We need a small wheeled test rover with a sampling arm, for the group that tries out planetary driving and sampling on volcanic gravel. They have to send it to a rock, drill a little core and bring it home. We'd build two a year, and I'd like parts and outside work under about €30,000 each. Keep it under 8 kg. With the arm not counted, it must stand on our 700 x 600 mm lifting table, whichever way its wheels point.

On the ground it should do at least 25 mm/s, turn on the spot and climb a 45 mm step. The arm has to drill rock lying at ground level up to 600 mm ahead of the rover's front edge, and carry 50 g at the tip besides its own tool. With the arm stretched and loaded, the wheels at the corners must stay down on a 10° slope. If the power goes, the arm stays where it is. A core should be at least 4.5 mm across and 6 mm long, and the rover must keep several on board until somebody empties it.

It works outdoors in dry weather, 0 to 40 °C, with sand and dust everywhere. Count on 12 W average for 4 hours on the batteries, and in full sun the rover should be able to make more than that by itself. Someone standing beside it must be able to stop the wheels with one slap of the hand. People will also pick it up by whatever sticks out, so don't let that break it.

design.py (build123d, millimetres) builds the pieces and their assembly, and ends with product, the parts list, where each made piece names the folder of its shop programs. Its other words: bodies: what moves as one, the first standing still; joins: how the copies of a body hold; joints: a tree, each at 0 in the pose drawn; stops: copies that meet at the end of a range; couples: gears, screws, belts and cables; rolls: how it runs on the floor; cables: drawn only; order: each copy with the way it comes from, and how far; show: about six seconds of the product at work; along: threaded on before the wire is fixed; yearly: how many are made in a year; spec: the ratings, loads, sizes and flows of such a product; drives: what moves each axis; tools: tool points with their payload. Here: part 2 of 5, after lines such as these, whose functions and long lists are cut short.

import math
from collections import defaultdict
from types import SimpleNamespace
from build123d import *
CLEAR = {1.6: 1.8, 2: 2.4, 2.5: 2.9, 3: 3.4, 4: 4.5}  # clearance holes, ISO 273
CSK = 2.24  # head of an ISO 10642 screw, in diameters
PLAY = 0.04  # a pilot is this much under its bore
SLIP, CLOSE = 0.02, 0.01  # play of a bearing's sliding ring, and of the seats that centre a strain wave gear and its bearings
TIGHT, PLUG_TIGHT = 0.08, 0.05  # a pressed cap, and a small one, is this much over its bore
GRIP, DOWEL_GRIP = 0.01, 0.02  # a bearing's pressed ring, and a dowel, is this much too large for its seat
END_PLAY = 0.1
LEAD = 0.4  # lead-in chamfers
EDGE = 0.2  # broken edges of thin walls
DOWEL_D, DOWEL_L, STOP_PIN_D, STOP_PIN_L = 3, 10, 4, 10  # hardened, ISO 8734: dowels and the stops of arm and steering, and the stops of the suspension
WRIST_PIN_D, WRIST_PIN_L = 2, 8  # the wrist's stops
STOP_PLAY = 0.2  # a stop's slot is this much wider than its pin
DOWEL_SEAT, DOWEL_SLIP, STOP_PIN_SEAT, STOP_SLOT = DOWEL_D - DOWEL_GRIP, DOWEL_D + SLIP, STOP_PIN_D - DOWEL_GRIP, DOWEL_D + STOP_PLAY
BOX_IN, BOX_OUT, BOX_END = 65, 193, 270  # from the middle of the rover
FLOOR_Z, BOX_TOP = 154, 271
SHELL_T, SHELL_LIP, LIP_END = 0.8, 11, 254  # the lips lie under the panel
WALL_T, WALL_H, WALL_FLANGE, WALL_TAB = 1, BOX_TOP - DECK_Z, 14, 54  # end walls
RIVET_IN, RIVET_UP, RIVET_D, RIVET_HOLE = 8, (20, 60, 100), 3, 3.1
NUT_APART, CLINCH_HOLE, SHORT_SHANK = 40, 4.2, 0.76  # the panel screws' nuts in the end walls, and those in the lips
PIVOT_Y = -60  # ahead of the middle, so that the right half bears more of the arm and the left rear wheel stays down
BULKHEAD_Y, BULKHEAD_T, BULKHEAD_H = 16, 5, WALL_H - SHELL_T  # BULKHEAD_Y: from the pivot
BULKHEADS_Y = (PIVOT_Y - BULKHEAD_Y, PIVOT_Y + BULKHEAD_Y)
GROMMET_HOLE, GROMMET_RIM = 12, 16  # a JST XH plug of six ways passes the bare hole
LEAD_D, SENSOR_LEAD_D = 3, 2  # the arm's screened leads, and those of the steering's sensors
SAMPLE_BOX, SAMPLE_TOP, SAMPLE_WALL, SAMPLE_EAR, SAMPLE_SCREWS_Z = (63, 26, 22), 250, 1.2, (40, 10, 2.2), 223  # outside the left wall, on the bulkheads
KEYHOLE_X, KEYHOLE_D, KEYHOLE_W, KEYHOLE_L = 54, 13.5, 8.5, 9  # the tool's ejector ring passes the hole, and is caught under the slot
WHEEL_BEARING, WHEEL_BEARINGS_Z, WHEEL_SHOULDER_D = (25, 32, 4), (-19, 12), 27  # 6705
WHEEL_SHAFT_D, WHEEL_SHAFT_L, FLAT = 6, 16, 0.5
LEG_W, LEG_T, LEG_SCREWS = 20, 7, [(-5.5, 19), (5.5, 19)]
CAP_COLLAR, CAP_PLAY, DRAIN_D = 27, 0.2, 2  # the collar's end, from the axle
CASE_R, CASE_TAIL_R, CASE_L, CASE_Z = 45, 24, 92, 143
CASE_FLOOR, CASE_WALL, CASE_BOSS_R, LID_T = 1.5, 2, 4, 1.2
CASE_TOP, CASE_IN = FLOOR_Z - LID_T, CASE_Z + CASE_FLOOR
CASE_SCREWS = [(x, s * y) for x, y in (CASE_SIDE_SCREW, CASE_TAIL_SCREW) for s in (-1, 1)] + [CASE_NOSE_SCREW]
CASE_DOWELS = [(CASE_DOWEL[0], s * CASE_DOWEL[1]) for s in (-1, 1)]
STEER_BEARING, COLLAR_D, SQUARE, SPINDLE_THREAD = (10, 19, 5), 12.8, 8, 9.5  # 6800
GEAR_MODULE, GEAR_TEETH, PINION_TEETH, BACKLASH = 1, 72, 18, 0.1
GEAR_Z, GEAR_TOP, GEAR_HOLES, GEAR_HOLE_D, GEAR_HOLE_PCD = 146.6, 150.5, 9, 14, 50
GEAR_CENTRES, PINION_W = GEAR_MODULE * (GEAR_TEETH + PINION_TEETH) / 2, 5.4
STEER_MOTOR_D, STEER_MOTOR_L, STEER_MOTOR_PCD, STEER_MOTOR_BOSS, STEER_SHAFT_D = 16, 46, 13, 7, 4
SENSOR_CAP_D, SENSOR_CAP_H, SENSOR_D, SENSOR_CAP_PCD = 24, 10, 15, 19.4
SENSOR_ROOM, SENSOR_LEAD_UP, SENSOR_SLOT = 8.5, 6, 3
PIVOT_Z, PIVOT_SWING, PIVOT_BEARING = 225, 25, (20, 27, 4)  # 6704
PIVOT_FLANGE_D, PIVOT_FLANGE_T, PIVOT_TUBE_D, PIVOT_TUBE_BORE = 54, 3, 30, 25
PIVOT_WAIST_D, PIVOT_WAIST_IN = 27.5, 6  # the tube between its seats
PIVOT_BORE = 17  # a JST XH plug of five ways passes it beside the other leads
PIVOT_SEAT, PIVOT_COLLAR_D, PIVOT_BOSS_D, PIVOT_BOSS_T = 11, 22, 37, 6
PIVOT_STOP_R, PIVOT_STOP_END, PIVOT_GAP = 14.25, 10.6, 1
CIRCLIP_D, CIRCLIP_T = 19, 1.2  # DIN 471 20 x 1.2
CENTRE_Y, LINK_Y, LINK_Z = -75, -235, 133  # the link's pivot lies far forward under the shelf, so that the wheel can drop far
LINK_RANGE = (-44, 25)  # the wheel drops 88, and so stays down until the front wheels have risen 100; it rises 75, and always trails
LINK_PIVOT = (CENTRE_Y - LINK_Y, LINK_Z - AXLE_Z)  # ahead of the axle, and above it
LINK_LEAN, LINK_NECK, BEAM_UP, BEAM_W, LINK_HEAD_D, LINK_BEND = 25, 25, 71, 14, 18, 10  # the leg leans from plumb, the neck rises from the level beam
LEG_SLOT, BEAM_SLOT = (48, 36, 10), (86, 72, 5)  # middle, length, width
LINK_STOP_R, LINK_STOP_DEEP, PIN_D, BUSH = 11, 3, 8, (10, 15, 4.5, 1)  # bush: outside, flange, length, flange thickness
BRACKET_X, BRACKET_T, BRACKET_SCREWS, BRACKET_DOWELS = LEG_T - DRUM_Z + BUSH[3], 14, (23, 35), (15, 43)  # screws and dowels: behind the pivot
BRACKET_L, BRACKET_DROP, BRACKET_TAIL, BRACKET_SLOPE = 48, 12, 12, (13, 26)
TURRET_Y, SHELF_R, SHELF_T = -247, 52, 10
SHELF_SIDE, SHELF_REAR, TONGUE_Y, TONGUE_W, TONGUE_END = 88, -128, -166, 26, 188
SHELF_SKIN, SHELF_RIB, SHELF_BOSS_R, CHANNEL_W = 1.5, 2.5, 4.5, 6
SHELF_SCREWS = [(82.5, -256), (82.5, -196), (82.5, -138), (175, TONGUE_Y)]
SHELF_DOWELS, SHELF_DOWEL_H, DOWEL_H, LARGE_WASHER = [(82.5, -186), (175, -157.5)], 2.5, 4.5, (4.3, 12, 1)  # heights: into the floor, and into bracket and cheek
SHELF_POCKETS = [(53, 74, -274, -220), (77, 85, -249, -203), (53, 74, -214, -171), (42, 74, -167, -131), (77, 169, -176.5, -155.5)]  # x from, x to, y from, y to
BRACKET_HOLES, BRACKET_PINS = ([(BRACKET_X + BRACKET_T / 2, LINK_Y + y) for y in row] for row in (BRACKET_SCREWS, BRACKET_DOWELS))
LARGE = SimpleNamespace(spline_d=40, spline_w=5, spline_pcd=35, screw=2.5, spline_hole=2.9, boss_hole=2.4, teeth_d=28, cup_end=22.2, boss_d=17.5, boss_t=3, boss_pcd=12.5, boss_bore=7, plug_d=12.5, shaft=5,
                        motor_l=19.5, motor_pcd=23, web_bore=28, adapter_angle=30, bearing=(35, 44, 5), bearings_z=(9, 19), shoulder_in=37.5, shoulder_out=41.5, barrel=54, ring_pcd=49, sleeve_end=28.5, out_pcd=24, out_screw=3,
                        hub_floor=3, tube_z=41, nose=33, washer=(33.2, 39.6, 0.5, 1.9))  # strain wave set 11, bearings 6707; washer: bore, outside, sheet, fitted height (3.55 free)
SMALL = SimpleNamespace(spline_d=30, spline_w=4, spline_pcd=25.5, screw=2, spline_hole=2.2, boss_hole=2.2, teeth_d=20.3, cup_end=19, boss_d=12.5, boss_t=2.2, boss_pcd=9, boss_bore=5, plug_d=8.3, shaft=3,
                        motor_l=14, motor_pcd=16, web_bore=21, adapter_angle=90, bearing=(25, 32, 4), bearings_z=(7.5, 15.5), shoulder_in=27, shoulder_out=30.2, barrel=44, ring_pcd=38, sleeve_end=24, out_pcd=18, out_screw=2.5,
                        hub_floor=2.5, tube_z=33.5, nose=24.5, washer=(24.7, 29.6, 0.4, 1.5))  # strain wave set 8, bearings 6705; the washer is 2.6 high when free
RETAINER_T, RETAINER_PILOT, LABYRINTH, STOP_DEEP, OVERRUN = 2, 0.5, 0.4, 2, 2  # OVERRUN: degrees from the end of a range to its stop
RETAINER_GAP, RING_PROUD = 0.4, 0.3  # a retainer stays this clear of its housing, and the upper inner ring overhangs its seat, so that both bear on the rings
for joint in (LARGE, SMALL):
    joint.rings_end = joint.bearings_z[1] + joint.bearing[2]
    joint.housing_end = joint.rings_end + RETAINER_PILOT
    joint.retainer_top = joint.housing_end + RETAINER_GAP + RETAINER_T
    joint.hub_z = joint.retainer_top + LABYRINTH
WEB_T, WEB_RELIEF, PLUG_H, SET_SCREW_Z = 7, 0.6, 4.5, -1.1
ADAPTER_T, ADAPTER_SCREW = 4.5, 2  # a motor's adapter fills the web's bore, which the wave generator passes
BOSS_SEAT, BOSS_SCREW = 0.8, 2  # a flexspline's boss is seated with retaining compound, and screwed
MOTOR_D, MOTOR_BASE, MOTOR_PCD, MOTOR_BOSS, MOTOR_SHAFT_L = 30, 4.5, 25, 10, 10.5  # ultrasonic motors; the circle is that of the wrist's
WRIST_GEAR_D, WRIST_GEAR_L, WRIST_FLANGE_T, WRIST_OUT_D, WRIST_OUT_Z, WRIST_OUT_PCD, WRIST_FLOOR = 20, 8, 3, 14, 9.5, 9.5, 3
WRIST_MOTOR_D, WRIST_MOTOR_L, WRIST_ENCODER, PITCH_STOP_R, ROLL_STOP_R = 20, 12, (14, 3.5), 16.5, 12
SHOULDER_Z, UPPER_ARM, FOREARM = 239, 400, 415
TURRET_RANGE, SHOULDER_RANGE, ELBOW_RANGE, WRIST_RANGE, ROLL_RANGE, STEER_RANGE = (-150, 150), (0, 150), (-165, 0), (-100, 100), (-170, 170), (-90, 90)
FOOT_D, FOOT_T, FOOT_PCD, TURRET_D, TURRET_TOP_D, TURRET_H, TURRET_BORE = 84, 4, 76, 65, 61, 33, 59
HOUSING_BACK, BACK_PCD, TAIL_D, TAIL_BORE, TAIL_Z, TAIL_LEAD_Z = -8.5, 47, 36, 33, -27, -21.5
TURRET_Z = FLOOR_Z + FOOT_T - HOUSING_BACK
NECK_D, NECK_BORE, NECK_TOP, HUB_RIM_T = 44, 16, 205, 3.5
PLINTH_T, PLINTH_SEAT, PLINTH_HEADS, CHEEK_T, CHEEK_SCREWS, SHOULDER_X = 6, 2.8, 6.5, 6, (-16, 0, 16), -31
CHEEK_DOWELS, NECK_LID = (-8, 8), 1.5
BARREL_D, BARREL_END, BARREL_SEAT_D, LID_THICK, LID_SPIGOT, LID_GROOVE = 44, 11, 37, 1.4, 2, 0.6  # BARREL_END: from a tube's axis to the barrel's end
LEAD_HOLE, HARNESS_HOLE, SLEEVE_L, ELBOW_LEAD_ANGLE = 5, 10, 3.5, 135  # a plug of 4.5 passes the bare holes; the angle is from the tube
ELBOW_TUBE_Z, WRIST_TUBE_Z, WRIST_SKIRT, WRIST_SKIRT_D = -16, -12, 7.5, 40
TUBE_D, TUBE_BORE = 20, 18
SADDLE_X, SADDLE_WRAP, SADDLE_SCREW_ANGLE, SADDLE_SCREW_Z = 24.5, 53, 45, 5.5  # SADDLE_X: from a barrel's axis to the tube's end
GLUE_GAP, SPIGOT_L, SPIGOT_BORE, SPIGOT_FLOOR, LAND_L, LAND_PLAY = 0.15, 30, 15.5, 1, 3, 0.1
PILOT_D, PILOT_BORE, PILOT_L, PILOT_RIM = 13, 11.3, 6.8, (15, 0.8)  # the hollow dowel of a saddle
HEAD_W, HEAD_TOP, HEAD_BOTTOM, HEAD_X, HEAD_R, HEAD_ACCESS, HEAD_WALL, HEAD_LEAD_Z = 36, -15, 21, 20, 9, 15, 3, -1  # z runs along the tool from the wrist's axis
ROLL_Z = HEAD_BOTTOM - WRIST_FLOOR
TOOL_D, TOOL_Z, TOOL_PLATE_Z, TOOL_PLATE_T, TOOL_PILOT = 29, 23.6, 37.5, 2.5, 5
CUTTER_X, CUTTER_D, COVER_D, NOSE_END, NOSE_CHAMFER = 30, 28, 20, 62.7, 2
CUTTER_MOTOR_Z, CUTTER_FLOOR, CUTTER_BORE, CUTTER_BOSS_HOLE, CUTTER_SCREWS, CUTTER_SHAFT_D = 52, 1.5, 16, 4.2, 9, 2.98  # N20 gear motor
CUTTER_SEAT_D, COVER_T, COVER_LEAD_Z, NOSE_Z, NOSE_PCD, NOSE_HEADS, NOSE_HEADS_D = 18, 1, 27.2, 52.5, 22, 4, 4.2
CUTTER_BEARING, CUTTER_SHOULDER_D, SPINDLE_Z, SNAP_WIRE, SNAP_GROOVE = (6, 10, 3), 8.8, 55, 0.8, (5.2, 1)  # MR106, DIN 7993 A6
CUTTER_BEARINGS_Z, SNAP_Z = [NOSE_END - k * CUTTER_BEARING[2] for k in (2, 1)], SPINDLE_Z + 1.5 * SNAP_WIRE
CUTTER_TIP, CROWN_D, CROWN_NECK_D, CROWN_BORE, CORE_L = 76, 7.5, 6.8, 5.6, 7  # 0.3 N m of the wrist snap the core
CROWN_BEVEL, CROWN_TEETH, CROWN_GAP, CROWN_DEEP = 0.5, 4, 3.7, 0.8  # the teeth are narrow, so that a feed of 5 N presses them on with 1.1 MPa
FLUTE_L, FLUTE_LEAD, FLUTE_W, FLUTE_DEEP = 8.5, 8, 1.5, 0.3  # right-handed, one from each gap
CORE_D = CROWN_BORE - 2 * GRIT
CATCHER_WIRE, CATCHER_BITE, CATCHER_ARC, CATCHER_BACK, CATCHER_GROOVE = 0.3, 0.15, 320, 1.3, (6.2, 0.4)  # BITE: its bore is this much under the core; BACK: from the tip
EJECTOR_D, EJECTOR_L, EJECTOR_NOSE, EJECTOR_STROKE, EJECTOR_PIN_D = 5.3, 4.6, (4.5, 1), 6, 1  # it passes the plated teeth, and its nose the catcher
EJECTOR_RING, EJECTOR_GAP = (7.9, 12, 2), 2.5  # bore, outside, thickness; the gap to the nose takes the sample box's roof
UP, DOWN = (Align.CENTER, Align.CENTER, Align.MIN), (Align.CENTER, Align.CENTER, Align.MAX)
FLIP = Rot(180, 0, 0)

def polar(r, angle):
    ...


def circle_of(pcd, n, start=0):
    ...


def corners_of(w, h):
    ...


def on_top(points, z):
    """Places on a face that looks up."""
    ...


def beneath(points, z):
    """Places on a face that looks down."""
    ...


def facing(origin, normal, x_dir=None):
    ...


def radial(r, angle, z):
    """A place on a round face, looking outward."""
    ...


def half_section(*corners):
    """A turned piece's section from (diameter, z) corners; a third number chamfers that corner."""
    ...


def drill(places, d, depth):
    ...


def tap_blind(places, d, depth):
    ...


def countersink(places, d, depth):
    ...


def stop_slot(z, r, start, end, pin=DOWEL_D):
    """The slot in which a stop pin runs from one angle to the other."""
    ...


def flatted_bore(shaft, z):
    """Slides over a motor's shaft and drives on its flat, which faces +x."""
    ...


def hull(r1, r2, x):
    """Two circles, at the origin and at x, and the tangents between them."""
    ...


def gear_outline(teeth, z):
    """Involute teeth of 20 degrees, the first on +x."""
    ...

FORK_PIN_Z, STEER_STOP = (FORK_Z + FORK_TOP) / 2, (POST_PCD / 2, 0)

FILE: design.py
LID_HOLES = [(0, 0, SENSOR_D - 1), (-GEAR_CENTRES, 0, STEER_MOTOR_BOSS + 0.1)] + [(*at, CLEAR[3]) for at in CASE_SCREWS] + [(x - GEAR_CENTRES, y, CLEAR[2]) for x, y in circle_of(STEER_MOTOR_PCD, 2, 90)]
SENSOR_CAP_SCREWS = circle_of(SENSOR_CAP_PCD, 2)
LID_HOLES += [(*at, CLEAR[2]) for at in SENSOR_CAP_SCREWS]


def make_outrigger_lid():
    with BuildPart() as lid:
        extrude(hull(CASE_R, CASE_TAIL_R, -CASE_L), amount=LID_T, dir=(0, 0, 1))
        for x, y, d in LID_HOLES:
            drill(on_top([(x, y)], LID_T), d, LID_T)
        drill(on_top(CASE_DOWELS, LID_T), DOWEL_D + PLAY, LID_T)
    return lid.part


def make_steering_gear():
    with BuildPart() as gear:
        extrude(gear_outline(GEAR_TEETH, GEAR_Z), amount=GEAR_TOP - GEAR_Z, dir=(0, 0, 1))
        with Locations((0, 0, CASE_IN)):
            Cylinder(COLLAR_D / 2, GEAR_Z - CASE_IN, align=UP)
            Box(SQUARE, SQUARE, GEAR_TOP - CASE_IN, align=UP, mode=Mode.SUBTRACT)
        drill(on_top(circle_of(GEAR_HOLE_PCD, GEAR_HOLES), GEAR_TOP), GEAR_HOLE_D, GEAR_TOP - GEAR_Z)
        extrude(stop_slot(GEAR_Z, STEER_STOP[0], STEER_RANGE[0] - OVERRUN, STEER_RANGE[1] + OVERRUN), amount=GEAR_TOP - GEAR_Z, dir=(0, 0, 1), mode=Mode.SUBTRACT)
    return gear.part


def make_steering_pinion():
    with BuildPart() as pinion:
        extrude(gear_outline(PINION_TEETH, 0), amount=PINION_W, dir=(0, 0, 1))
        extrude(flatted_bore(STEER_SHAFT_D, 0), amount=PINION_W, dir=(0, 0, 1), mode=Mode.SUBTRACT)  # held with retaining compound
    return pinion.part


def make_sensor_cap():
    """The sensor goes in with its lead in the slot, which the glue then fills."""
    with BuildPart() as cap:
        revolve(half_section((SENSOR_D, 0, LEAD), (SENSOR_CAP_D, 0), (SENSOR_CAP_D, SENSOR_CAP_H, LEAD), (0, SENSOR_CAP_H), (0, SENSOR_ROOM), (SENSOR_D, SENSOR_ROOM)), Axis.Z)
        tap_blind(beneath(SENSOR_CAP_SCREWS, 0), 2, 4)
        Box(SENSOR_SLOT, SENSOR_CAP_D, SENSOR_LEAD_UP + SENSOR_SLOT / 2, align=(Align.CENTER, Align.MIN, Align.MIN), mode=Mode.SUBTRACT)
    return cap.part


# ---- Body pivot, centre link and shelf

GAP = 2 * BOX_IN
PIVOT_SCREWS, PIVOT_STOPS = corners_of(2 * BULKHEAD_Y, 2 * BULKHEAD_Y), (90, 270)


def make_pivot_tube():
    seat, w, nose = PIVOT_BEARING[1] - GRIP, PIVOT_BEARING[2], PIVOT_BOSS_T + PIVOT_GAP
    start, end = PIVOT_SEAT + w + PIVOT_WAIST_IN, GAP - w - PIVOT_WAIST_IN
    waist = [(PIVOT_TUBE_D, start), (PIVOT_WAIST_D, start), (PIVOT_WAIST_D, end), (PIVOT_TUBE_D, end)]
    with BuildPart() as tube:
        revolve(half_section((seat, nose, LEAD), (PIVOT_TUBE_D, nose, EDGE), *waist, (PIVOT_TUBE_D, GAP - PIVOT_FLANGE_T), (PIVOT_FLANGE_D, GAP - PIVOT_FLANGE_T, LEAD), (PIVOT_FLANGE_D, GAP, EDGE),
                             (seat, GAP, LEAD), (seat, GAP - w), (PIVOT_TUBE_BORE, GAP - w), (PIVOT_TUBE_BORE, PIVOT_SEAT + w), (seat, PIVOT_SEAT + w)), Axis.Z)
        drill(on_top(PIVOT_SCREWS, GAP), CLEAR[3], PIVOT_FLANGE_T)
        for angle in PIVOT_STOPS:
            extrude(stop_slot(nose, PIVOT_STOP_R, angle - PIVOT_SWING, angle + PIVOT_SWING, STOP_PIN_D), amount=PIVOT_STOP_END - nose, dir=(0, 0, 1), mode=Mode.SUBTRACT)
    return tube.part


def make_pivot_shaft():
    d, groove, end = PIVOT_BEARING[0] - SLIP, GAP + END_PLAY / 2, GAP + 3.5
    with BuildPart() as shaft:
        revolve(half_section((PIVOT_BORE, 0, LEAD), (PIVOT_FLANGE_D, 0, EDGE), (PIVOT_FLANGE_D, PIVOT_FLANGE_T, LEAD), (PIVOT_BOSS_D, PIVOT_FLANGE_T), (PIVOT_BOSS_D, PIVOT_BOSS_T, LEAD),
                             (PIVOT_COLLAR_D, PIVOT_BOSS_T), (PIVOT_COLLAR_D, PIVOT_SEAT), (d, PIVOT_SEAT),
                             (d, groove), (CIRCLIP_D, groove), (CIRCLIP_D, groove + CIRCLIP_T + 0.1), (d, groove + CIRCLIP_T + 0.1), (d, end, LEAD), (PIVOT_BORE, end, LEAD)), Axis.Z)
        drill(on_top(PIVOT_SCREWS, PIVOT_FLANGE_T), CLEAR[3], PIVOT_FLANGE_T)
        drill(on_top([polar(PIVOT_STOP_R, angle) for angle in PIVOT_STOPS], PIVOT_BOSS_T), STOP_PIN_SEAT, PIVOT_BOSS_T)
    return shaft.part


LINK_STOP = (LINK_PIVOT[0] - LINK_STOP_R, LINK_PIVOT[1])


def make_centre_link():
    """The wheel's axle is the z axis; +x points forward and +y up. The link is cranked, so that it clears the shelf as it rises."""
    leg, neck, pivot = Rot(0, 0, -LINK_LEAN), Pos(*LINK_PIVOT) * Rot(0, 0, LINK_NECK), LINK_HEAD_D / 2
    spot = lambda frame, x, y: tuple((frame * Pos(x, y)).position)[:2]
    at_height = lambda start, rise, y: (start[0] + (y - start[1]) / math.tan(math.radians(rise)), y)

    def edge(s):
        """From the saddle to the head: the upper edge (1) or the lower one (-1)."""
        foot, head, y = spot(leg, -s * LEG_W / 2, 9), spot(neck, 0, s * pivot), BEAM_UP + s * BEAM_W / 2
        return foot, at_height(foot, 90 - LINK_LEAN, y), at_height(head, LINK_NECK, y), head

    with BuildPart() as link:
        with BuildSketch():
            with BuildLine():
                for s in (-1, 1):
                    FilletPolyline(*edge(s), radius=LINK_BEND)
                ThreePointArc(edge(1)[-1], spot(neck, pivot, 0), edge(-1)[-1])
                Line(edge(1)[0], edge(-1)[0])
            make_face()
            Circle(WHEEL_BEARING[0] / 2, mode=Mode.SUBTRACT)  # saddle on the motor sleeve
            with Locations(leg * Pos(0, LEG_SLOT[0])):
                SlotOverall(*LEG_SLOT[1:], rotation=90, mode=Mode.SUBTRACT)
            with Locations((BEAM_SLOT[0], BEAM_UP)):
                SlotOverall(*BEAM_SLOT[1:], mode=Mode.SUBTRACT)
        extrude(amount=LEG_T, dir=(0, 0, -1))
        drill([leg * place for place in on_top(LEG_SCREWS, 0)], CLEAR[3], LEG_T)
        drill([Pos(*LINK_PIVOT)], PIN_D, LEG_T)
        drill([Pos(*LINK_STOP)], STOP_PIN_SEAT, LEG_T)
    return link.part


PIN_SHOULDER = LEG_T + BRACKET_T + 2 * BUSH[3] + 0.15


def make_link_pin():
    """Pressed into the link; its M6 end takes a washer and a lock nut against the shoulder."""
    with BuildPart() as pin:
        revolve(half_section((0, -2), (12, -2, LEAD), (12, 0), (PIN_D + 0.03, 0), (PIN_D + 0.03, LEG_T - 0.5), (PIN_D - 0.05, LEG_T), (PIN_D - 0.05, PIN_SHOULDER), (4.6, PIN_SHOULDER),
                             (4.6, PIN_SHOULDER + 1.6), (6, PIN_SHOULDER + 1.6), (6, PIN_SHOULDER + 9.5, 0.7), (0, PIN_SHOULDER + 9.5)), Axis.Z)
    return pin.part


def make_link_bracket():
    """The pivot is the z axis; the face toward the link lies on z = 0, and +x points to the rear. It hangs under the shelf."""
    top, nose = FLOOR_Z - SHELF_T - LINK_Z, LINK_HEAD_D / 2
    with BuildPart() as bracket:
        with BuildSketch() as outline:
            Polygon((-nose, top), (-nose, -BRACKET_DROP), (BRACKET_SLOPE[0], -BRACKET_DROP), (BRACKET_SLOPE[1], top - BRACKET_TAIL), (BRACKET_L, top - BRACKET_TAIL), (BRACKET_L, top), align=None)
            fillet([v for v in outline.vertices() if v.Y < 0 and v.X < BRACKET_L], nose)
        extrude(amount=BRACKET_T)
        revolve(half_section((0, 0), (BUSH[0] + 2 * LEAD, 0), (BUSH[0], LEAD), (BUSH[0], BRACKET_T - LEAD), (BUSH[0] + 2 * LEAD, BRACKET_T), (0, BRACKET_T)), Axis.Z, mode=Mode.SUBTRACT)
        extrude(stop_slot(0, LINK_STOP_R, *LINK_RANGE, STOP_PIN_D), amount=LINK_STOP_DEEP, dir=(0, 0, 1), mode=Mode.SUBTRACT)
        tap_blind([facing((x, top, BRACKET_T / 2), (0, 1, 0)) for x in BRACKET_SCREWS], 4, 8)
        drill([facing((x, top, BRACKET_T / 2), (0, 1, 0)) for x in BRACKET_DOWELS], DOWEL_SLIP, DOWEL_H + 1.5)
    return bracket.part


def make_arm_shelf():
    """The top lies on z = 0, under the left box's floor; x and y are the rover's."""
    front, back = TONGUE_Y - TONGUE_W / 2, TONGUE_Y + TONGUE_W / 2
    tangent, neck = polar(SHELF_R, -73), (BRACKET_X, TURRET_Y + math.sqrt(SHELF_R**2 - BRACKET_X**2))  # behind the neck, the link swings up beside the shelf
    with BuildPart() as shelf:
        with BuildSketch() as outline:
            with BuildLine():
                ThreePointArc(neck, (-SHELF_R, TURRET_Y), (tangent[0], TURRET_Y + tangent[1]))
                FilletPolyline((tangent[0], TURRET_Y + tangent[1]), (SHELF_SIDE, -BOX_END - 4), (SHELF_SIDE, front), (TONGUE_END, front), (TONGUE_END, back), (SHELF_SIDE, back), (SHELF_SIDE, SHELF_REAR),
                               (BRACKET_X, SHELF_REAR), neck, radius=5.5)
            make_face()
            fillet(outline.vertices().sort_by_distance(neck)[0], 5.5)
        extrude(amount=SHELF_T, dir=(0, 0, -1))
        with BuildSketch(Plane((0, TURRET_Y, -SHELF_T))) as sectors:
            Circle(SHELF_R - SHELF_RIB)
            Circle(TAIL_D / 2 + SHELF_RIB, mode=Mode.SUBTRACT)
            with PolarLocations(FOOT_PCD / 2, 6, 30):
                Rectangle(SHELF_R, SHELF_RIB, mode=Mode.SUBTRACT)
                Circle(SHELF_BOSS_R, mode=Mode.SUBTRACT)
            fillet(sectors.vertices(), 3.2)
        extrude(amount=SHELF_T - SHELF_SKIN, mode=Mode.SUBTRACT)
        with BuildSketch(Plane.XY.offset(-SHELF_T)):
            for x0, x1, y0, y1 in SHELF_POCKETS:
                with Locations(((x0 + x1) / 2, (y0 + y1) / 2)):
                    RectangleRounded(x1 - x0, y1 - y0, 3.2)
        extrude(amount=SHELF_T - SHELF_SKIN, mode=Mode.SUBTRACT)
        with Locations((0, TURRET_Y, -SHELF_T)):
            Box(BOX_IN, CHANNEL_W, CHANNEL_W - 1, align=(Align.MIN, Align.CENTER, Align.MIN), mode=Mode.SUBTRACT)  # for the turret motor's lead
        drill([Pos(0, TURRET_Y)], TAIL_D, SHELF_T)
        drill(on_top([(x, TURRET_Y + y) for x, y in circle_of(FOOT_PCD, 6, 30)] + SHELF_SCREWS, 0), 4, SHELF_T)
        drill(on_top(BRACKET_HOLES, 0), CLEAR[4], SHELF_T)
        drill(on_top(BRACKET_PINS + SHELF_DOWELS, 0), DOWEL_SEAT, SHELF_T)
    return shelf.part


# ---- Arm joints

MOTOR_SCREWS, RING_SCREWS_START, STOP_PIN_ANGLE = circle_of(MOTOR_PCD, 3, 90), 45, 90
WRIST_SCREWS, NOSE_SCREWS, CUTTER_MOTOR_HOLES = circle_of(WRIST_OUT_PCD, 4, 45), circle_of(NOSE_PCD, 3), circle_of(CUTTER_SCREWS, 2, 90)
ELBOW_BACK, WRIST_BACK = ELBOW_TUBE_Z - BARREL_END, WRIST_TUBE_Z - BARREL_END
ELBOW_LEAD_Z, WRIST_LEAD_Z = (back + LID_SPIGOT + EDGE + HARNESS_HOLE / 2 for back in (ELBOW_BACK, WRIST_BACK))
# The mouths of the leads' holes, by piece
TAIL_MOUTH, HEAD_MOUTH, COVER_MOUTH = radial(TAIL_D / 2, 270, TAIL_LEAD_Z), radial(HEAD_W / 2, 90, HEAD_LEAD_Z), radial(COVER_D / 2, 90, COVER_LEAD_Z)
SHOULDER_HUB_MOUTH, ELBOW_HUB_MOUTH = radial(BARREL_D / 2, 270, LARGE.tube_z), radial(BARREL_D / 2, -ELBOW_LEAD_ANGLE, SMALL.tube_z)
ELBOW_MOUTH, WRIST_MOUTH = radial(BARREL_D / 2, ELBOW_LEAD_ANGLE, ELBOW_LEAD_Z), radial(BARREL_D / 2, 270, WRIST_LEAD_Z)
# The wrist's stops: a pin in the head meets two in the housing, and another meets one in the tool's neck
PITCH_STOP_ANGLE = 180 - WRIST_RANGE[1] - OVERRUN - 2 * math.degrees(math.asin(WRIST_PIN_D / 2 / PITCH_STOP_R))
PITCH_STOPS, PITCH_PIN = [polar(PITCH_STOP_R, s * PITCH_STOP_ANGLE) for s in (-1, 1)], radial(HEAD_X, 0, PITCH_STOP_R)
ROLL_STOP, ROLL_PIN = (0, -ROLL_STOP_R), (0, ROLL_STOP_R)


def reducer_room(j):
    """A housing's bore, from the output end to the motor's face."""
    relief, seat = j.teeth_d + 1.6, j.bearing[1] + CLOSE
    return [(seat, j.housing_end, LEAD), (seat, j.bearings_z[0]), (j.shoulder_out, j.bearings_z[0]), (j.shoulder_out, j.spline_w + LEAD), (j.spline_d, j.spline_w), (j.spline_d, 0),
            (relief, 0), (relief, -WEB_RELIEF), (j.web_bore, -WEB_RELIEF), (j.web_bore, -WEB_T, 0.3)]


def adapter_screws(j, d):
    return [radial(d / 2, j.adapter_angle + turn, ADAPTER_T / 2 - WEB_T) for turn in (0, 180)]


def reducer_holes(j):
    """For the retainer, the stop pin and the two screws that hold the motor's adapter."""
    tap_blind(on_top(circle_of(j.ring_pcd, 4, RING_SCREWS_START), j.housing_end), 2, 5)
    drill(on_top([polar(j.ring_pcd / 2, STOP_PIN_ANGLE)], j.housing_end), DOWEL_SEAT, DOWEL_L - RETAINER_T - STOP_DEEP + 1.5)
    drill(adapter_screws(j, j.barrel), CLEAR[ADAPTER_SCREW], j.barrel / 2)


def motor_adapter(j):
    """Centres the motor in the web's bore, against which the motor's own face stops; so motor and wave generator go in last, as one, and come out alone."""
    d, top, room, step = j.web_bore - CLOSE, ADAPTER_T - WEB_T, j.plug_d + 3, -PLUG_H - 0.4
    with BuildPart() as adapter:
        revolve(half_section((MOTOR_BOSS, -WEB_T, LEAD), (d, -WEB_T, EDGE), (d, top, LEAD), (room, top), (room, step), (MOTOR_BOSS, step)), Axis.Z)
        drill(on_top(circle_of(j.motor_pcd, 3), top), CLEAR[2], ADAPTER_T)
        drill(adapter_screws(j, j.web_bore), ADAPTER_SCREW, j.web_bore / 2)
    return adapter.part


def make_large_motor_adapter():
    return motor_adapter(LARGE)


def make_small_motor_adapter():
    return motor_adapter(SMALL)


def saddle_screws(r, z):
    return [radial(r, a * SADDLE_SCREW_ANGLE, z + b * SADDLE_SCREW_Z) for a in (-1, 1) for b in (-1, 1)]


def barrel_holes(z, mouth):
    """For the saddle at z, on +x, and for the leads that cross the joint."""
    drill([radial(BARREL_D / 2, 0, z)], PILOT_D, BARREL_D / 4)
    drill(saddle_screws(BARREL_D / 2, z), 2.5, BARREL_D / 8)
    drill([mouth], HARNESS_HOLE, BARREL_D / 4)


def make_large_housing():
    """Turret and shoulder."""
    j = LARGE
    with BuildPart() as housing:
        revolve(half_section(*reducer_room(j), (TAIL_BORE, -WEB_T), (TAIL_BORE, TAIL_Z, LEAD), (TAIL_D - PLAY, TAIL_Z, LEAD), (TAIL_D - PLAY, HOUSING_BACK), (j.barrel, HOUSING_BACK, LEAD),
                             (j.barrel, j.housing_end, EDGE)), Axis.Z)
        reducer_holes(j)
        tap_blind(on_top(circle_of(j.spline_pcd, 6), 0), j.screw, 5.7)
        tap_blind(beneath(circle_of(BACK_PCD, 4, 45), HOUSING_BACK), 3, 7)
        drill([TAIL_MOUTH], LEAD_HOLE, TAIL_D / 2)
    return housing.part


def make_elbow_housing():
    j = SMALL
    with BuildPart() as housing:
        revolve(half_section(*reducer_room(j), (BARREL_SEAT_D, -WEB_T), (BARREL_SEAT_D, ELBOW_BACK, LEAD), (BARREL_D, ELBOW_BACK, EDGE), (BARREL_D, j.housing_end, EDGE)), Axis.Z)
        reducer_holes(j)
        drill(on_top(circle_of(j.spline_pcd, 6), 0), j.screw, WEB_T)
        barrel_holes(ELBOW_TUBE_Z, ELBOW_MOUTH)
    return housing.part


def output_sleeve(j):
    """Surrounds the flexspline, which is screwed to its floor. The lower bearing is pressed on; the upper one slides, and a wave washer under the hub preloads the two."""
    tight, free, lip, floor, room = j.bearing[0] + GRIP, j.bearing[0] - CLOSE, j.bearings_z[0], j.cup_end - BOSS_SEAT, j.teeth_d + 2
    seats = [(tight, lip), (tight, lip + j.bearing[2]), (free, lip + j.bearing[2] + 1), (free, j.rings_end - RING_PROUD, LEAD), (j.nose - PLAY, j.rings_end - RING_PROUD), (j.nose - PLAY, j.sleeve_end, LEAD)]
    with BuildPart() as sleeve:
        revolve(half_section((room, lip - 1, LEAD), (j.shoulder_in, lip - 1), (j.shoulder_in, lip), *seats, (j.boss_bore, j.sleeve_end), (j.boss_bore, j.cup_end),
                             (j.boss_d, j.cup_end), (j.boss_d, floor, EDGE), (room, floor)), Axis.Z)
        drill(on_top(circle_of(j.boss_pcd, 6), j.sleeve_end), BOSS_SCREW, j.sleeve_end - j.cup_end)
        drill(on_top(circle_of(j.out_pcd, 4, 45), j.sleeve_end), j.out_screw, j.sleeve_end - floor)
    return sleeve.part


def make_large_sleeve():
    return output_sleeve(LARGE)


def make_small_sleeve():
    return output_sleeve(SMALL)


def spacer(j):
    """Lies between the outer rings."""
    d, length = j.bearing[1] - 0.1, j.bearings_z[1] - j.bearings_z[0] - j.bearing[2]
    with BuildPart() as ring:
        revolve(half_section((j.shoulder_out, 0), (d, 0, EDGE), (d, length, EDGE), (j.shoulder_out, length)), Axis.Z)
    return ring.part


def make_large_spacer():
    return spacer(LARGE)


def make_small_spacer():
    return spacer(SMALL)


def retainer(j):
    """Clamps the outer rings and their spacer against the housing's shoulder."""
    top, under, spigot = j.retainer_top, j.retainer_top - RETAINER_T, j.bearing[1] - PLAY
    with BuildPart() as ring:
        revolve(half_section((j.shoulder_out, j.rings_end), (spigot, j.rings_end, EDGE), (spigot, under), (j.barrel, under, EDGE), (j.barrel, top, EDGE), (j.shoulder_out, top, EDGE)), Axis.Z)
        countersink(on_top(circle_of(j.ring_pcd, 4, RING_SCREWS_START), top), 2, RETAINER_T)
        drill(on_top([polar(j.ring_pcd / 2, STOP_PIN_ANGLE)], top), STOP_SLOT, RETAINER_T)
    return ring.part


def make_large_retainer():
    return retainer(LARGE)


def make_small_retainer():
    return retainer(SMALL)


def hub_nose(j):
    """The corners of a hub's section toward the joint: it seats on the sleeve's end and presses the wave washer."""
    face, d = j.rings_end + j.washer[3], j.shoulder_out - 2 * LABYRINTH
    return [(j.nose, j.sleeve_end), (j.nose, face, LEAD), (d, face, EDGE), (d, j.hub_z), (j.barrel, j.hub_z, EDGE)]


def stop_groove(j, start, end):
    extrude(stop_slot(j.hub_z, j.ring_pcd / 2, start - OVERRUN, end + OVERRUN), amount=STOP_DEEP, dir=(0, 0, 1), mode=Mode.SUBTRACT)

def make_turret_hub():
    """Its pilot is closed and ends flush with the plinth, which keeps sand out of the gear."""
    j, top = LARGE, NECK_TOP - TURRET_Z
    with BuildPart() as hub:
        revolve(half_section((NECK_BORE, j.sleeve_end), *hub_nose(j), (j.barrel, j.hub_z + HUB_RIM_T, LEAD), (NECK_D, j.hub_z + HUB_RIM_T), (NECK_D, top, LEAD), (NECK_BORE + 2 - PLAY, top),
                             (NECK_BORE + 2 - PLAY, top + PLINTH_T, LEAD), (0, top + PLINTH_T), (0, top + PLINTH_T - NECK_LID), (NECK_BORE, top + PLINTH_T - NECK_LID)), Axis.Z)
        drill(on_top(circle_of(j.out_pcd, 4, 45), top), CLEAR[j.out_screw], top - j.sleeve_end)
        stop_groove(j, STOP_PIN_ANGLE - TURRET_RANGE[1], STOP_PIN_ANGLE - TURRET_RANGE[0])
    return hub.part


def tube_hub(j, turn, mouth):
    """turn: where the stop pin stands at the two ends of the range."""
    floor, end = j.sleeve_end + j.hub_floor, j.tube_z + BARREL_END
    rim = [(j.barrel, j.hub_z + HUB_RIM_T, LEAD), (BARREL_D, j.hub_z + HUB_RIM_T)] * (j.barrel > BARREL_D)
    with BuildPart() as hub:
        revolve(half_section((0, j.sleeve_end), *hub_nose(j), *rim, (BARREL_D, end, EDGE), (BARREL_SEAT_D, end, LEAD), (BARREL_SEAT_D, floor), (0, floor)), Axis.Z)
        drill(on_top(circle_of(j.out_pcd, 4, 45), floor), CLEAR[j.out_screw], j.hub_floor)
        stop_groove(j, *turn)
        barrel_holes(j.tube_z, mouth)
    return hub.part


def make_shoulder_hub():
    return tube_hub(LARGE, [STOP_PIN_ANGLE + a for a in SHOULDER_RANGE], SHOULDER_HUB_MOUTH)


def make_elbow_hub():
    return tube_hub(SMALL, [STOP_PIN_ANGLE + 180 + a for a in ELBOW_RANGE], ELBOW_HUB_MOUTH)


def end_cap(d, seat, tight=TIGHT, wall=1, hole=0):
    """Pressed into the seat, which lies below z = 0; a blade in the groove under its rim levers it out."""
    step = max(d - 3, seat + 1.6)
    with BuildPart() as cap:
        revolve(half_section((hole, 0), (seat - 2 * wall, 0), (seat - 2 * wall, -LID_SPIGOT), (seat + tight, -LID_SPIGOT, LEAD), (seat + tight, 0), (step, 0), (step, LID_GROOVE), (d, LID_GROOVE),
                             (d, LID_THICK, LEAD), (hole, LID_THICK)), Axis.Z)
    return cap.part


def make_barrel_cap():
    return end_cap(BARREL_D, BARREL_SEAT_D)


def make_tail_cap():
    return end_cap(TAIL_D - 0.2, TAIL_BORE)


def make_head_cap():
    return end_cap(TAIL_D - 0.2, TAIL_BORE, hole=HARNESS_HOLE)


def make_head_plug():
    return end_cap(HEAD_ACCESS + 3, HEAD_ACCESS, PLUG_TIGHT)


def make_turret_foot():
    with BuildPart() as foot:
        revolve(half_section((TAIL_D, 0), (FOOT_D, 0, EDGE), (FOOT_D, FOOT_T, 1), (TURRET_D, FOOT_T), (TURRET_D, TURRET_H / 3), (TURRET_TOP_D + 2, TURRET_H / 3 + 1), (TURRET_TOP_D, TURRET_H, LEAD),
                             (TURRET_BORE, TURRET_H, EDGE), (TURRET_BORE, FOOT_T), (TAIL_D, FOOT_T, LEAD)), Axis.Z)
        drill(on_top(circle_of(FOOT_PCD, 6), FOOT_T), CLEAR[4], FOOT_T)
        countersink(beneath(circle_of(BACK_PCD, 4, 45), 0), 3, FOOT_T)
    return foot.part


CHEEK_X = SHOULDER_X + HOUSING_BACK


def make_shoulder_plinth():
    with BuildPart() as plinth:
        with BuildSketch():
            Circle(NECK_D / 2)
            Rectangle(-CHEEK_X, NECK_D, align=(Align.MAX, Align.CENTER))
        extrude(amount=PLINTH_T)
        drill([Pos(0, 0, PLINTH_T)], NECK_BORE + 2, PLINTH_T)
        drill(on_top(circle_of(LARGE.out_pcd, 4, 45), PLINTH_T), CLEAR[3], PLINTH_T)
        drill(on_top(circle_of(LARGE.out_pcd, 4, 45), PLINTH_T), PLINTH_HEADS, PLINTH_T - PLINTH_SEAT)
        tap_blind([facing((CHEEK_X, y, PLINTH_T / 2), (-1, 0, 0)) for y in CHEEK_SCREWS], 3, 7)
        drill([facing((CHEEK_X, y, PLINTH_T / 2), (-1, 0, 0)) for y in CHEEK_DOWELS], DOWEL_SEAT, DOWEL_L - DOWEL_H + 1.5)
    return plinth.part


CHEEK_DROP = SHOULDER_Z - NECK_TOP
CHEEK_FOOT_SCREWS, CHEEK_FOOT_DOWELS = ([(x, CHEEK_DROP - PLINTH_T / 2) for x in row] for row in (CHEEK_SCREWS, CHEEK_DOWELS))


def make_shoulder_cheek():
    """The shoulder's axis is the z axis, and +y points down to the plinth."""
    with BuildPart() as cheek:
        with BuildSketch() as outline:
            Circle(LARGE.barrel / 2)
            Rectangle(NECK_D, CHEEK_DROP, align=(Align.CENTER, Align.MIN))
            fillet([v for v in outline.vertices() if 1 < v.Y < CHEEK_DROP - 1], 8)
        extrude(amount=-CHEEK_T)
        revolve(half_section((0, 0), (TAIL_D + 2 * LEAD, 0), (TAIL_D, -LEAD), (TAIL_D, -CHEEK_T), (0, -CHEEK_T)), Axis.Z, mode=Mode.SUBTRACT)
        drill(on_top(circle_of(BACK_PCD, 4, 45) + CHEEK_FOOT_SCREWS, 0), CLEAR[3], CHEEK_T)
        drill(on_top(CHEEK_FOOT_DOWELS, 0), DOWEL_SLIP, CHEEK_T)
    return cheek.part


def make_tube_saddle():
    """Sits on a barrel, whose axis is z. A tube is bonded over two of them on a jig that holds their seats parallel; the land at the spigot's root centres it."""
    with BuildPart() as saddle:
        with BuildSketch():
            RegularPolygon(SADDLE_X, 8, major_radius=False, rotation=22.5)
            Circle(BARREL_D / 2, mode=Mode.SUBTRACT)
            Polygon((0, 0), polar(BARREL_D, -SADDLE_WRAP), polar(BARREL_D, SADDLE_WRAP), align=None, mode=Mode.INTERSECT)
        extrude(amount=TUBE_D / 2, both=True)
        with Locations(radial(SADDLE_X, 0, 0)):
            Cylinder((TUBE_BORE - LAND_PLAY) / 2, LAND_L, align=UP)
            Cylinder(TUBE_BORE / 2 - GLUE_GAP, SPIGOT_L, align=UP)
        drill([radial(SADDLE_X + SPIGOT_L, 0, 0)], SPIGOT_BORE, SPIGOT_L - SPIGOT_FLOOR)
        drill([radial(SADDLE_X + SPIGOT_FLOOR, 0, 0)], PILOT_D, BARREL_D / 4)
        drill(saddle_screws(SADDLE_X, 0), CLEAR[2.5], BARREL_D / 8)
    return saddle.part


def make_saddle_pilot():
    """Locates a saddle on its barrel, and leads the cables through; its rim lies on z = 0."""
    (rim, t), d = PILOT_RIM, PILOT_D - PLAY
    with BuildPart() as pilot:
        revolve(half_section((PILOT_BORE, -PILOT_L, EDGE), (d, -PILOT_L, 0.3), (d, 0), (rim, 0), (rim, t, EDGE), (PILOT_BORE, t, LEAD)), Axis.Z)
    return pilot.part


def make_wrist_housing():
    """The gear's flange seats on z = 0."""
    with BuildPart() as housing:
        revolve(half_section((WRIST_GEAR_D, WRIST_FLOOR), (WRIST_GEAR_D, 0, LEAD), (BARREL_SEAT_D, 0), (BARREL_SEAT_D, WRIST_BACK, LEAD), (BARREL_D, WRIST_BACK, EDGE), (BARREL_D, WRIST_SKIRT, LEAD),
                             (WRIST_SKIRT_D, WRIST_SKIRT, EDGE), (WRIST_SKIRT_D, WRIST_FLOOR)), Axis.Z)
        drill(on_top(MOTOR_SCREWS, WRIST_FLOOR), CLEAR[2], WRIST_FLOOR)
        drill(on_top(PITCH_STOPS, WRIST_FLOOR), WRIST_PIN_D, WRIST_FLOOR)
        barrel_holes(WRIST_TUBE_Z, WRIST_MOUTH)
    return housing.part


def make_wrist_head():
    """The roll axis is z; the face on +x is screwed to the pitch gear, from inside."""
    side, back = facing((HEAD_X, 0, 0), (1, 0, 0), (0, 1, 0)), facing((-HEAD_W / 2, 0, 0), (-1, 0, 0))
    with BuildPart() as head:
        with BuildSketch(Plane.XY.offset(HEAD_TOP)) as outline:
            with Locations((-HEAD_W / 2, 0)):
                Rectangle(HEAD_W / 2 + HEAD_X, HEAD_W, align=(Align.MIN, Align.CENTER))
            fillet(outline.vertices(), HEAD_R)
        extrude(amount=HEAD_BOTTOM - HEAD_TOP)
        revolve(half_section((0, HEAD_TOP), (TAIL_BORE + 2 * LEAD, HEAD_TOP), (TAIL_BORE, HEAD_TOP + LEAD), (TAIL_BORE, ROLL_Z), (WRIST_GEAR_D, ROLL_Z), (WRIST_GEAR_D, HEAD_BOTTOM), (0, HEAD_BOTTOM)),
                Axis.Z, mode=Mode.SUBTRACT)
        drill(on_top(MOTOR_SCREWS, HEAD_BOTTOM), CLEAR[2], WRIST_FLOOR)
        drill([back], HEAD_ACCESS, HEAD_W / 2 + HEAD_X - HEAD_WALL)
        drill([side], WRIST_OUT_D, BOSS_SEAT)
        drill([side * place for place in on_top(WRIST_SCREWS, 0)], CLEAR[2], HEAD_WALL)
        drill([PITCH_PIN, Pos(*ROLL_STOP, HEAD_BOTTOM)], WRIST_PIN_D, 2 * HEAD_WALL)
        drill([HEAD_MOUTH], LEAD_HOLE, HEAD_W / 2)
    return head.part


ROLL_OUT_Z = ROLL_Z + WRIST_OUT_Z


def make_tool_neck():
    skirt, step = TOOL_D - 2, ROLL_OUT_Z - BOSS_SEAT
    with BuildPart() as neck:
        revolve(half_section((0, ROLL_OUT_Z), (WRIST_OUT_D, ROLL_OUT_Z), (WRIST_OUT_D, step, EDGE), (skirt, step), (skirt, TOOL_Z, EDGE), (TOOL_D, TOOL_Z, LEAD), (TOOL_D, TOOL_PLATE_Z, LEAD),
                             (TOOL_PILOT - PLAY, TOOL_PLATE_Z), (TOOL_PILOT - PLAY, TOOL_PLATE_Z + 2, LEAD), (0, TOOL_PLATE_Z + 2)), Axis.Z)
        drill(on_top(WRIST_SCREWS, TOOL_PLATE_Z), CLEAR[2], TOOL_PLATE_Z - ROLL_OUT_Z)
        drill(beneath([ROLL_PIN], TOOL_Z), WRIST_PIN_D, WRIST_PIN_L + 1.5)
    return neck.part


def make_tool_body():
    under, end = TOOL_PLATE_Z + TOOL_PLATE_T, CUTTER_MOTOR_Z + CUTTER_FLOOR
    about = lambda points: [(CUTTER_X + x, y) for x, y in points]
    with BuildPart() as body:
        with BuildSketch(Plane.XY.offset(TOOL_PLATE_Z)):
            add(hull(TOOL_D / 2, CUTTER_D / 2, CUTTER_X))
        extrude(amount=TOOL_PLATE_T)
        with Locations((CUTTER_X, 0, under)):
            Cylinder(CUTTER_D / 2, NOSE_Z - under, rotation=(0, 0, 180), align=UP)
        with Locations((CUTTER_X, 0, NOSE_Z)):
            Cylinder((CUTTER_SEAT_D - PLAY) / 2, end - NOSE_Z, align=UP)
        drill(beneath([(CUTTER_X, 0)], TOOL_PLATE_Z), CUTTER_BORE, CUTTER_MOTOR_Z - TOOL_PLATE_Z)
        drill(beneath([(CUTTER_X, 0)], TOOL_PLATE_Z), CUTTER_SEAT_D, LID_SPIGOT + LEAD)
        drill(on_top([(CUTTER_X, 0)], end), CUTTER_BOSS_HOLE, CUTTER_FLOOR)
        drill(on_top(about(CUTTER_MOTOR_HOLES), end), CLEAR[1.6], CUTTER_FLOOR)
        tap_blind(on_top(about(NOSE_SCREWS), NOSE_Z), 2, 5)
        drill([Pos(0, 0, under)], TOOL_PILOT, TOOL_PLATE_T)
        drill(on_top(WRIST_SCREWS, under), CLEAR[2], TOOL_PLATE_T)
    return body.part


def make_cutter_cover():
    """Pressed into the tool body, it shuts the motor in."""
    spigot, end, inside = CUTTER_SEAT_D + PLUG_TIGHT, TOOL_PLATE_Z + LID_SPIGOT, TOOL_Z + COVER_T
    with BuildPart() as cover:
        revolve(half_section((0, TOOL_Z), (COVER_D, TOOL_Z, LEAD), (COVER_D, TOOL_PLATE_Z), (spigot, TOOL_PLATE_Z), (spigot, end, LEAD), (CUTTER_BORE, end), (CUTTER_BORE, inside), (0, inside)), Axis.Z)
        drill([COVER_MOUTH], LEAD_HOLE, COVER_D / 2)
    return cover.part


def make_cutter_nose():
    """Its two sealed bearings take the crown's feed and side load, so that the motor's shaft carries torque only."""
    seat, shoulder = CUTTER_BEARING[1] - GRIP, CUTTER_BEARINGS_Z[0]
    with BuildPart() as nose:
        revolve(half_section((CUTTER_SEAT_D, NOSE_Z, LEAD), (CUTTER_D, NOSE_Z, EDGE), (CUTTER_D, NOSE_END, NOSE_CHAMFER), (seat, NOSE_END, LEAD), (seat, shoulder), (CUTTER_SHOULDER_D, shoulder),
                             (CUTTER_SHOULDER_D, shoulder - 1), (CUTTER_SEAT_D, shoulder - 1)), Axis.Z)
        drill(on_top(NOSE_SCREWS, NOSE_END), CLEAR[2], NOSE_END - NOSE_Z)
        drill(on_top(NOSE_SCREWS, NOSE_END), NOSE_HEADS_D, NOSE_HEADS)
    return nose.part


CORE_FLOOR, CATCHER_Z, CROWN_SHANK_D = CUTTER_TIP - CORE_L, CUTTER_TIP - CATCHER_BACK, CUTTER_BEARING[0] - SLIP
CROWN_FLOOR, EJECTOR_PIN_Z = CORE_FLOOR - EJECTOR_L - LEAD, NOSE_END + EJECTOR_GAP + EJECTOR_RING[2] / 2  # with a full core
FLUTE_Z, FLUTE_ARC = CUTTER_TIP - FLUTE_L, 360 * FLUTE_W / FLUTE_LEAD
CROWN_SHANK = [(0, SPINDLE_Z), (CROWN_SHANK_D, SPINDLE_Z, 0.3), (CROWN_SHANK_D, NOSE_END), (CROWN_NECK_D, NOSE_END), (CROWN_NECK_D, FLUTE_Z)]


def fluted_barrel():
    """From the neck to the tip; the middle of each flute meets a gap halfway up the teeth."""
    with BuildSketch(Plane.XY.offset(FLUTE_Z)) as section:
        Circle(CROWN_D / 2)
        with PolarLocations(0, CROWN_TEETH, 360 * (CROWN_DEEP / 2 - FLUTE_L) / FLUTE_LEAD):
            Polygon((0, 0), polar(CROWN_D, -FLUTE_ARC / 2), polar(CROWN_D, FLUTE_ARC / 2), align=None, mode=Mode.SUBTRACT)
        Circle(CROWN_D / 2 - FLUTE_DEEP)
    return Solid.extrude_linear_with_rotation(section.sketch.face(), (0, 0, FLUTE_Z), (0, 0, FLUTE_L), 360 * FLUTE_L / FLUTE_LEAD)


def make_cutter_crown():
    """Core drill and spindle in one. Its teeth are bevelled outside and plated with diamond grit in nickel; the flutes lift the cuttings from the gaps out of the hole."""
    groove, width = CATCHER_GROOVE
    bevel = [(CROWN_D - 4 * CROWN_BEVEL, CUTTER_TIP + CROWN_BEVEL), (CROWN_D + 2 * CROWN_BEVEL, CUTTER_TIP + CROWN_BEVEL), (CROWN_D + 2 * CROWN_BEVEL, CUTTER_TIP - 2 * CROWN_BEVEL)]
    with BuildPart() as crown:
        revolve(half_section(*CROWN_SHANK, (0, FLUTE_Z)), Axis.Z)
        add(fluted_barrel())
        revolve(half_section(*bevel), Axis.Z, mode=Mode.SUBTRACT)
        drill([Pos(0, 0, CUTTER_TIP)], CROWN_BORE, CUTTER_TIP - CROWN_FLOOR)
        drill([Pos(0, 0, CATCHER_Z)], groove, width)
        with Locations((0, 0, SNAP_Z)):
            Torus(sum(SNAP_GROOVE) / 2, SNAP_GROOVE[1] / 2, mode=Mode.SUBTRACT)
        extrude(flatted_bore(CUTTER_SHAFT_D, SPINDLE_Z), amount=CROWN_FLOOR - SPINDLE_Z, dir=(0, 0, 1), mode=Mode.SUBTRACT)  # the greased shaft closes it
        with Locations((0, 0, CUTTER_TIP)):
            with PolarLocations(0, CROWN_TEETH // 2, 0, 180):
                Box(2 * CROWN_D, CROWN_GAP, CROWN_DEEP, align=DOWN, mode=Mode.SUBTRACT)
        with BuildSketch(Plane.YZ):  # the ejector's pin runs in these slots
            with Locations((0, EJECTOR_PIN_Z + EJECTOR_STROKE / 2)):
                SlotOverall(EJECTOR_STROKE + EJECTOR_PIN_D, EJECTOR_PIN_D + STOP_PLAY, rotation=90)
        extrude(amount=CROWN_D, both=True, mode=Mode.SUBTRACT)
    return crown.part


def make_core_ejector():
    """The growing core pushes it back. Its pin lies on the x axis."""
    (nose, nose_l), face = EJECTOR_NOSE, CORE_FLOOR - EJECTOR_PIN_Z
    with BuildPart() as ejector:
        revolve(half_section((0, face - EJECTOR_L), (EJECTOR_D, face - EJECTOR_L, 0.3), (EJECTOR_D, face - nose_l, EDGE), (nose, face - nose_l), (nose, face, EDGE), (0, face)), Axis.Z)
        drill([radial(EJECTOR_D / 2, 0, 0)], EJECTOR_PIN_D, EJECTOR_D)
    return ejector.part


def make_ejector_ring():
    """The arm hooks it under the sample box's roof and lifts the tool: the ejector stays behind, and pushes the core out."""
    bore, d, t = EJECTOR_RING
    with BuildPart() as ring:
        revolve(half_section((bore, -t / 2, EDGE), (d, -t / 2, 0.3), (d, t / 2, 0.3), (bore, t / 2, EDGE)), Axis.Z)
        drill([radial(d / 2, 0, 0)], EJECTOR_PIN_D, d)
    return ring.part


def make_sample_box():
    """The origin lies on the wall, in the middle of the roof's edge; +x points outward. It is unscrewed at the lander, and emptied through the keyhole."""
    (length, width, height), (ear_w, ear_h, ear_t), t = SAMPLE_BOX, SAMPLE_EAR, SAMPLE_WALL
    hanging = (Align.MIN, Align.CENTER, Align.MAX)
    with BuildPart() as box:
        Box(length, width, height, align=hanging)
        fillet(box.edges().filter_by(Axis.Z).group_by(Axis.X)[-1], 2 * t)
        with BuildSketch(Plane.YZ):
            with Locations((0, SAMPLE_SCREWS_Z - SAMPLE_TOP + t)):
                RectangleRounded(ear_w, ear_h + 2 * t, 2)
        extrude(amount=ear_t)
        with BuildSketch(Plane.XY.offset(-t)):
            with Locations((length / 2, 0)):
                RectangleRounded(length - 2 * t, width - 2 * t, t)
        extrude(amount=2 * t - height, mode=Mode.SUBTRACT)
        with BuildSketch(Plane.XY):
            with Locations((KEYHOLE_X, 0)):
                SlotCenterToCenter(KEYHOLE_L, KEYHOLE_W, rotation=90)
            with Locations((KEYHOLE_X, KEYHOLE_L / 2)):
                Circle(KEYHOLE_D / 2)
        extrude(amount=-t, mode=Mode.SUBTRACT)
        drill([facing((ear_t, y - PIVOT_Y, SAMPLE_SCREWS_Z - SAMPLE_TOP), (1, 0, 0)) for y in BULKHEADS_Y], CLEAR[3], ear_t)
        drill(beneath([(length / 2, 0)], -height), DRAIN_D, t)
    return box.part


CATCHER_R = (CORE_D - CATCHER_BITE + CATCHER_WIRE) / 2


def open_ring(r, wire, arc):
    with BuildPart() as ring:
        with BuildSketch(Plane.XZ):
            with Locations((r, 0)):
                Circle(wire / 2)
        revolve(axis=Axis.Z, revolution_arc=arc)
    return ring.part


def make_core_catcher():
    """The core spreads it and stands still with it while the crown turns; it holds the snapped core with 0.2 to 0.3 N, over ten times the weight of core and ejector."""
    return open_ring(CATCHER_R, CATCHER_WIRE, CATCHER_ARC)


# ---- Bought parts

def socket(z, across, depth):
    with BuildSketch(Plane.XY.offset(z)) as hexagon:
        RegularPolygon(across / 2, 6, major_radius=False)
    extrude(hexagon.sketch, amount=-depth, mode=Mode.SUBTRACT)


def shank(d, length):
    return [(0, -length), (d, -length, 0.12 * d)]


def cap_screw(d, length):
    head, key = {2: (3.8, 1.5), 2.5: (4.5, 2), 3: (5.5, 2.5), 4: (7, 3)}[d]  # ISO 4762
    with BuildPart() as screw:
        revolve(half_section(*shank(d, length), (d, 0), (head, 0), (head, d, 0.08 * d), (0, d)), Axis.Z)
        socket(d, key, 0.55 * d)
    return screw.part


def button_screw(d, length):
    head, high, key = {2.5: (4.7, 1.4, 1.5), 3: (5.7, 1.65, 2), 4: (7.6, 2.2, 2.5)}[d]  # ISO 7380
    with BuildPart() as screw:
        revolve(half_section(*shank(d, length), (d, 0), (head, 0), (head, 0.15 * high), (0.9 * head, 0.45 * high), (0.45 * head, high), (0, high)), Axis.Z)
        socket(high, key, 0.6 * high)
    return screw.part


def pan_screw(d, length):
    high = 0.8 * d  # ISO 7045
    with BuildPart() as screw:
        revolve(half_section(*shank(d, length), (d, 0), (2 * d, 0), (2 * d, 0.45 * high), (1.2 * d, high), (0, high)), Axis.Z)
        with Locations(Pos(0, 0, high), Pos(0, 0, high) * Rot(0, 0, 90)):
            Box(d, 0.2 * d, high / 2, align=DOWN, mode=Mode.SUBTRACT)
    return screw.part


def countersunk_screw(d, length):
    with BuildPart() as screw:  # ISO 10642
        revolve(half_section(*shank(d, length), (d, (d - CSK * d) / 2), (CSK * d, 0), (0, 0)), Axis.Z)
        socket(0, 0.65 * d, 0.4 * d)
    return screw.part


def set_screw(d, length):
    with BuildPart() as screw:  # ISO 4026
        revolve(half_section(*shank(d, length), (d, 0), (0, 0)), Axis.Z)
        socket(0, d / 2, 0.39 * length)
    return screw.part


def dowel(d, length):
    with BuildPart() as pin:  # ISO 8734
        revolve(half_section((0, 0), (d, 0, 0.1 * d), (d, length, 0.1 * d), (0, length)), Axis.Z)
    return pin.part


def plain_ring(bore, d, high):
    with BuildPart() as ring:
        revolve(half_section((bore, 0), (d, 0), (d, high), (bore, high)), Axis.Z)
    return ring.part


def hexagon_nut(d, across, high, collar=0):
    with BuildPart() as nut:
        with BuildSketch():
            RegularPolygon(across / 2, 6, major_radius=False)
        extrude(amount=high)
        if collar:
            Cylinder(0.45 * across, high + collar, align=UP)
        drill([FLIP], d, high + collar)
    return nut.part


def inner_ring(bearing):
    d, outside, w = bearing
    land, race = d + 0.32 * (outside - d), d + 0.2 * (outside - d)
    with BuildPart() as ring:
        revolve(half_section((d, 0, 0.25), (land, 0), (land, 0.35 * w), (race, 0.45 * w), (race, 0.55 * w), (land, 0.65 * w), (land, w), (d, w, 0.25)), Axis.Z)
    return ring.part


def outer_ring(bearing):
    """With the two seals, which lie below the faces; the balls, which run in the inner ring's groove, are drawn as part of it"""
    d, outside, w = bearing
    lip, land, race = d + 0.32 * (outside - d) + 0.1, outside - 0.32 * (outside - d), d + 0.2 * (outside - d) + 0.1
    balls = [(lip, 0.65 * w), (race, 0.55 * w), (race, 0.45 * w), (lip, 0.35 * w)]
    with BuildPart() as ring:
        revolve(half_section((lip, 0.3), (land, 0.3), (land, 0), (outside, 0, 0.25), (outside, w, 0.25), (land, w), (land, w - 0.3), (lip, w - 0.3), *balls), Axis.Z)
    return ring.part


def clinch_nut(shank_l):
    with BuildPart() as nut:
        revolve(half_section((3, -shank_l), (CLINCH_HOLE, -shank_l), (CLINCH_HOLE, 0), (6.3, 0), (6.3, 1.5), (3, 1.5)), Axis.Z)
    return nut.part


def make_blind_rivet():
    back = -SHELL_T - WALL_T
    with BuildPart() as rivet:
        revolve(half_section((0, 0.4), (2, 0.4), (2, 1.3), (4, 1.1), (6.3, 0.45), (6.3, 0), (RIVET_D, 0), (RIVET_D, back), (3.7, back), (4.3, back - 1.2), (3.2, back - 3), (2.6, back - 4), (0, back - 4)), Axis.Z)
    return rivet.part


def spring_pin(d, length):
    with BuildPart() as pin:  # ISO 8752
        revolve(half_section((0.6 * d, 0), (d, 0, 0.1 * d), (d, -length, 0.1 * d), (0.6 * d, -length)), Axis.Z)
        Box(0.12 * d, d, length, align=(Align.CENTER, Align.MAX, Align.MAX), mode=Mode.SUBTRACT)
    return pin.part


def make_circlip():
    r = CIRCLIP_D / 2
    with BuildPart() as clip:
        with BuildSketch():
            with Locations((0, 0.6)):
                Circle(r + 2)
            with Locations((-3.8, -r - 1.2), (3.8, -r - 1.2)):
                Circle(2)
                Circle(1, mode=Mode.SUBTRACT)
            Circle(r, mode=Mode.SUBTRACT)
            Rectangle(3.8, 2 * r, align=(Align.CENTER, Align.MAX), mode=Mode.SUBTRACT)
        extrude(amount=CIRCLIP_T)
    return clip.part


def wave_washer(j):
    """Three waves, at its fitted height."""
    bore, d, t, high = j.washer
    rise = lambda k: (high - t) / 2 * (1 + math.cos(math.radians(30 * k)))
    edge = lambda size: Edge.make_spline([(*polar(size / 2, 10 * k), rise(k)) for k in range(36)], periodic=True)
    with BuildPart() as washer:
        extrude(Face.make_surface_from_curves(edge(bore), edge(d)), amount=t, dir=(0, 0, 1))
    return washer.part


def make_flanged_bush():
    bore, rim, length, t = BUSH
    with BuildPart() as bush:
        revolve(half_section((PIN_D, -length), (bore, -length, LEAD), (bore, 0), (rim, 0), (rim, t), (PIN_D, t, 0.3)), Axis.Z)
    return bush.part


def bundle_d(count):
    """Over several of the arm's leads, laid round one middle."""
    return round(LEAD_D + LEAD_D / math.sin(math.pi / count) + 0.04, 1)


def grommet(bore, lip=1.5):
    with BuildPart() as ring:
        revolve(half_section((bore, lip, EDGE), (GROMMET_RIM, lip, LEAD), (GROMMET_RIM, 0), (GROMMET_HOLE, 0), (GROMMET_HOLE, -SHELL_T), (GROMMET_RIM, -SHELL_T), (GROMMET_RIM, -SHELL_T - lip, LEAD),
                             (bore, -SHELL_T - lip, EDGE)), Axis.Z)
    return ring.part


def output_shaft(d, length, flat_from=None):
    """It begins 4 inside its motor; the flat faces +x."""
    with BuildPart() as shaft:
        revolve(half_section((0, -4), (d, -4), (d, length, 0.3), (0, length)), Axis.Z)
        if flat_from:
            with Locations((d / 2 - FLAT, 0, flat_from)):
                Box(d, d, length, align=(Align.MIN, Align.CENTER, Align.MIN), mode=Mode.SUBTRACT)
    return shaft.part


def gear_motor(d, gear, length, boss, boss_h, shaft, holes, thread):
    with BuildPart() as motor:
        revolve(half_section((shaft + 0.1, -4.1), (shaft + 0.1, boss_h), (boss - PLAY, boss_h, EDGE), (boss - PLAY, 0), (d, 0, LEAD), (d, -gear), (d - 0.4, -gear), (d - 0.4, 5 - length), (d - 3, 5 - length),
                             (d - 3, -length, LEAD), (0, -length), (0, -4.1)), Axis.Z)
        drill(on_top(holes, 0), thread, 2 * thread)
    return motor.part
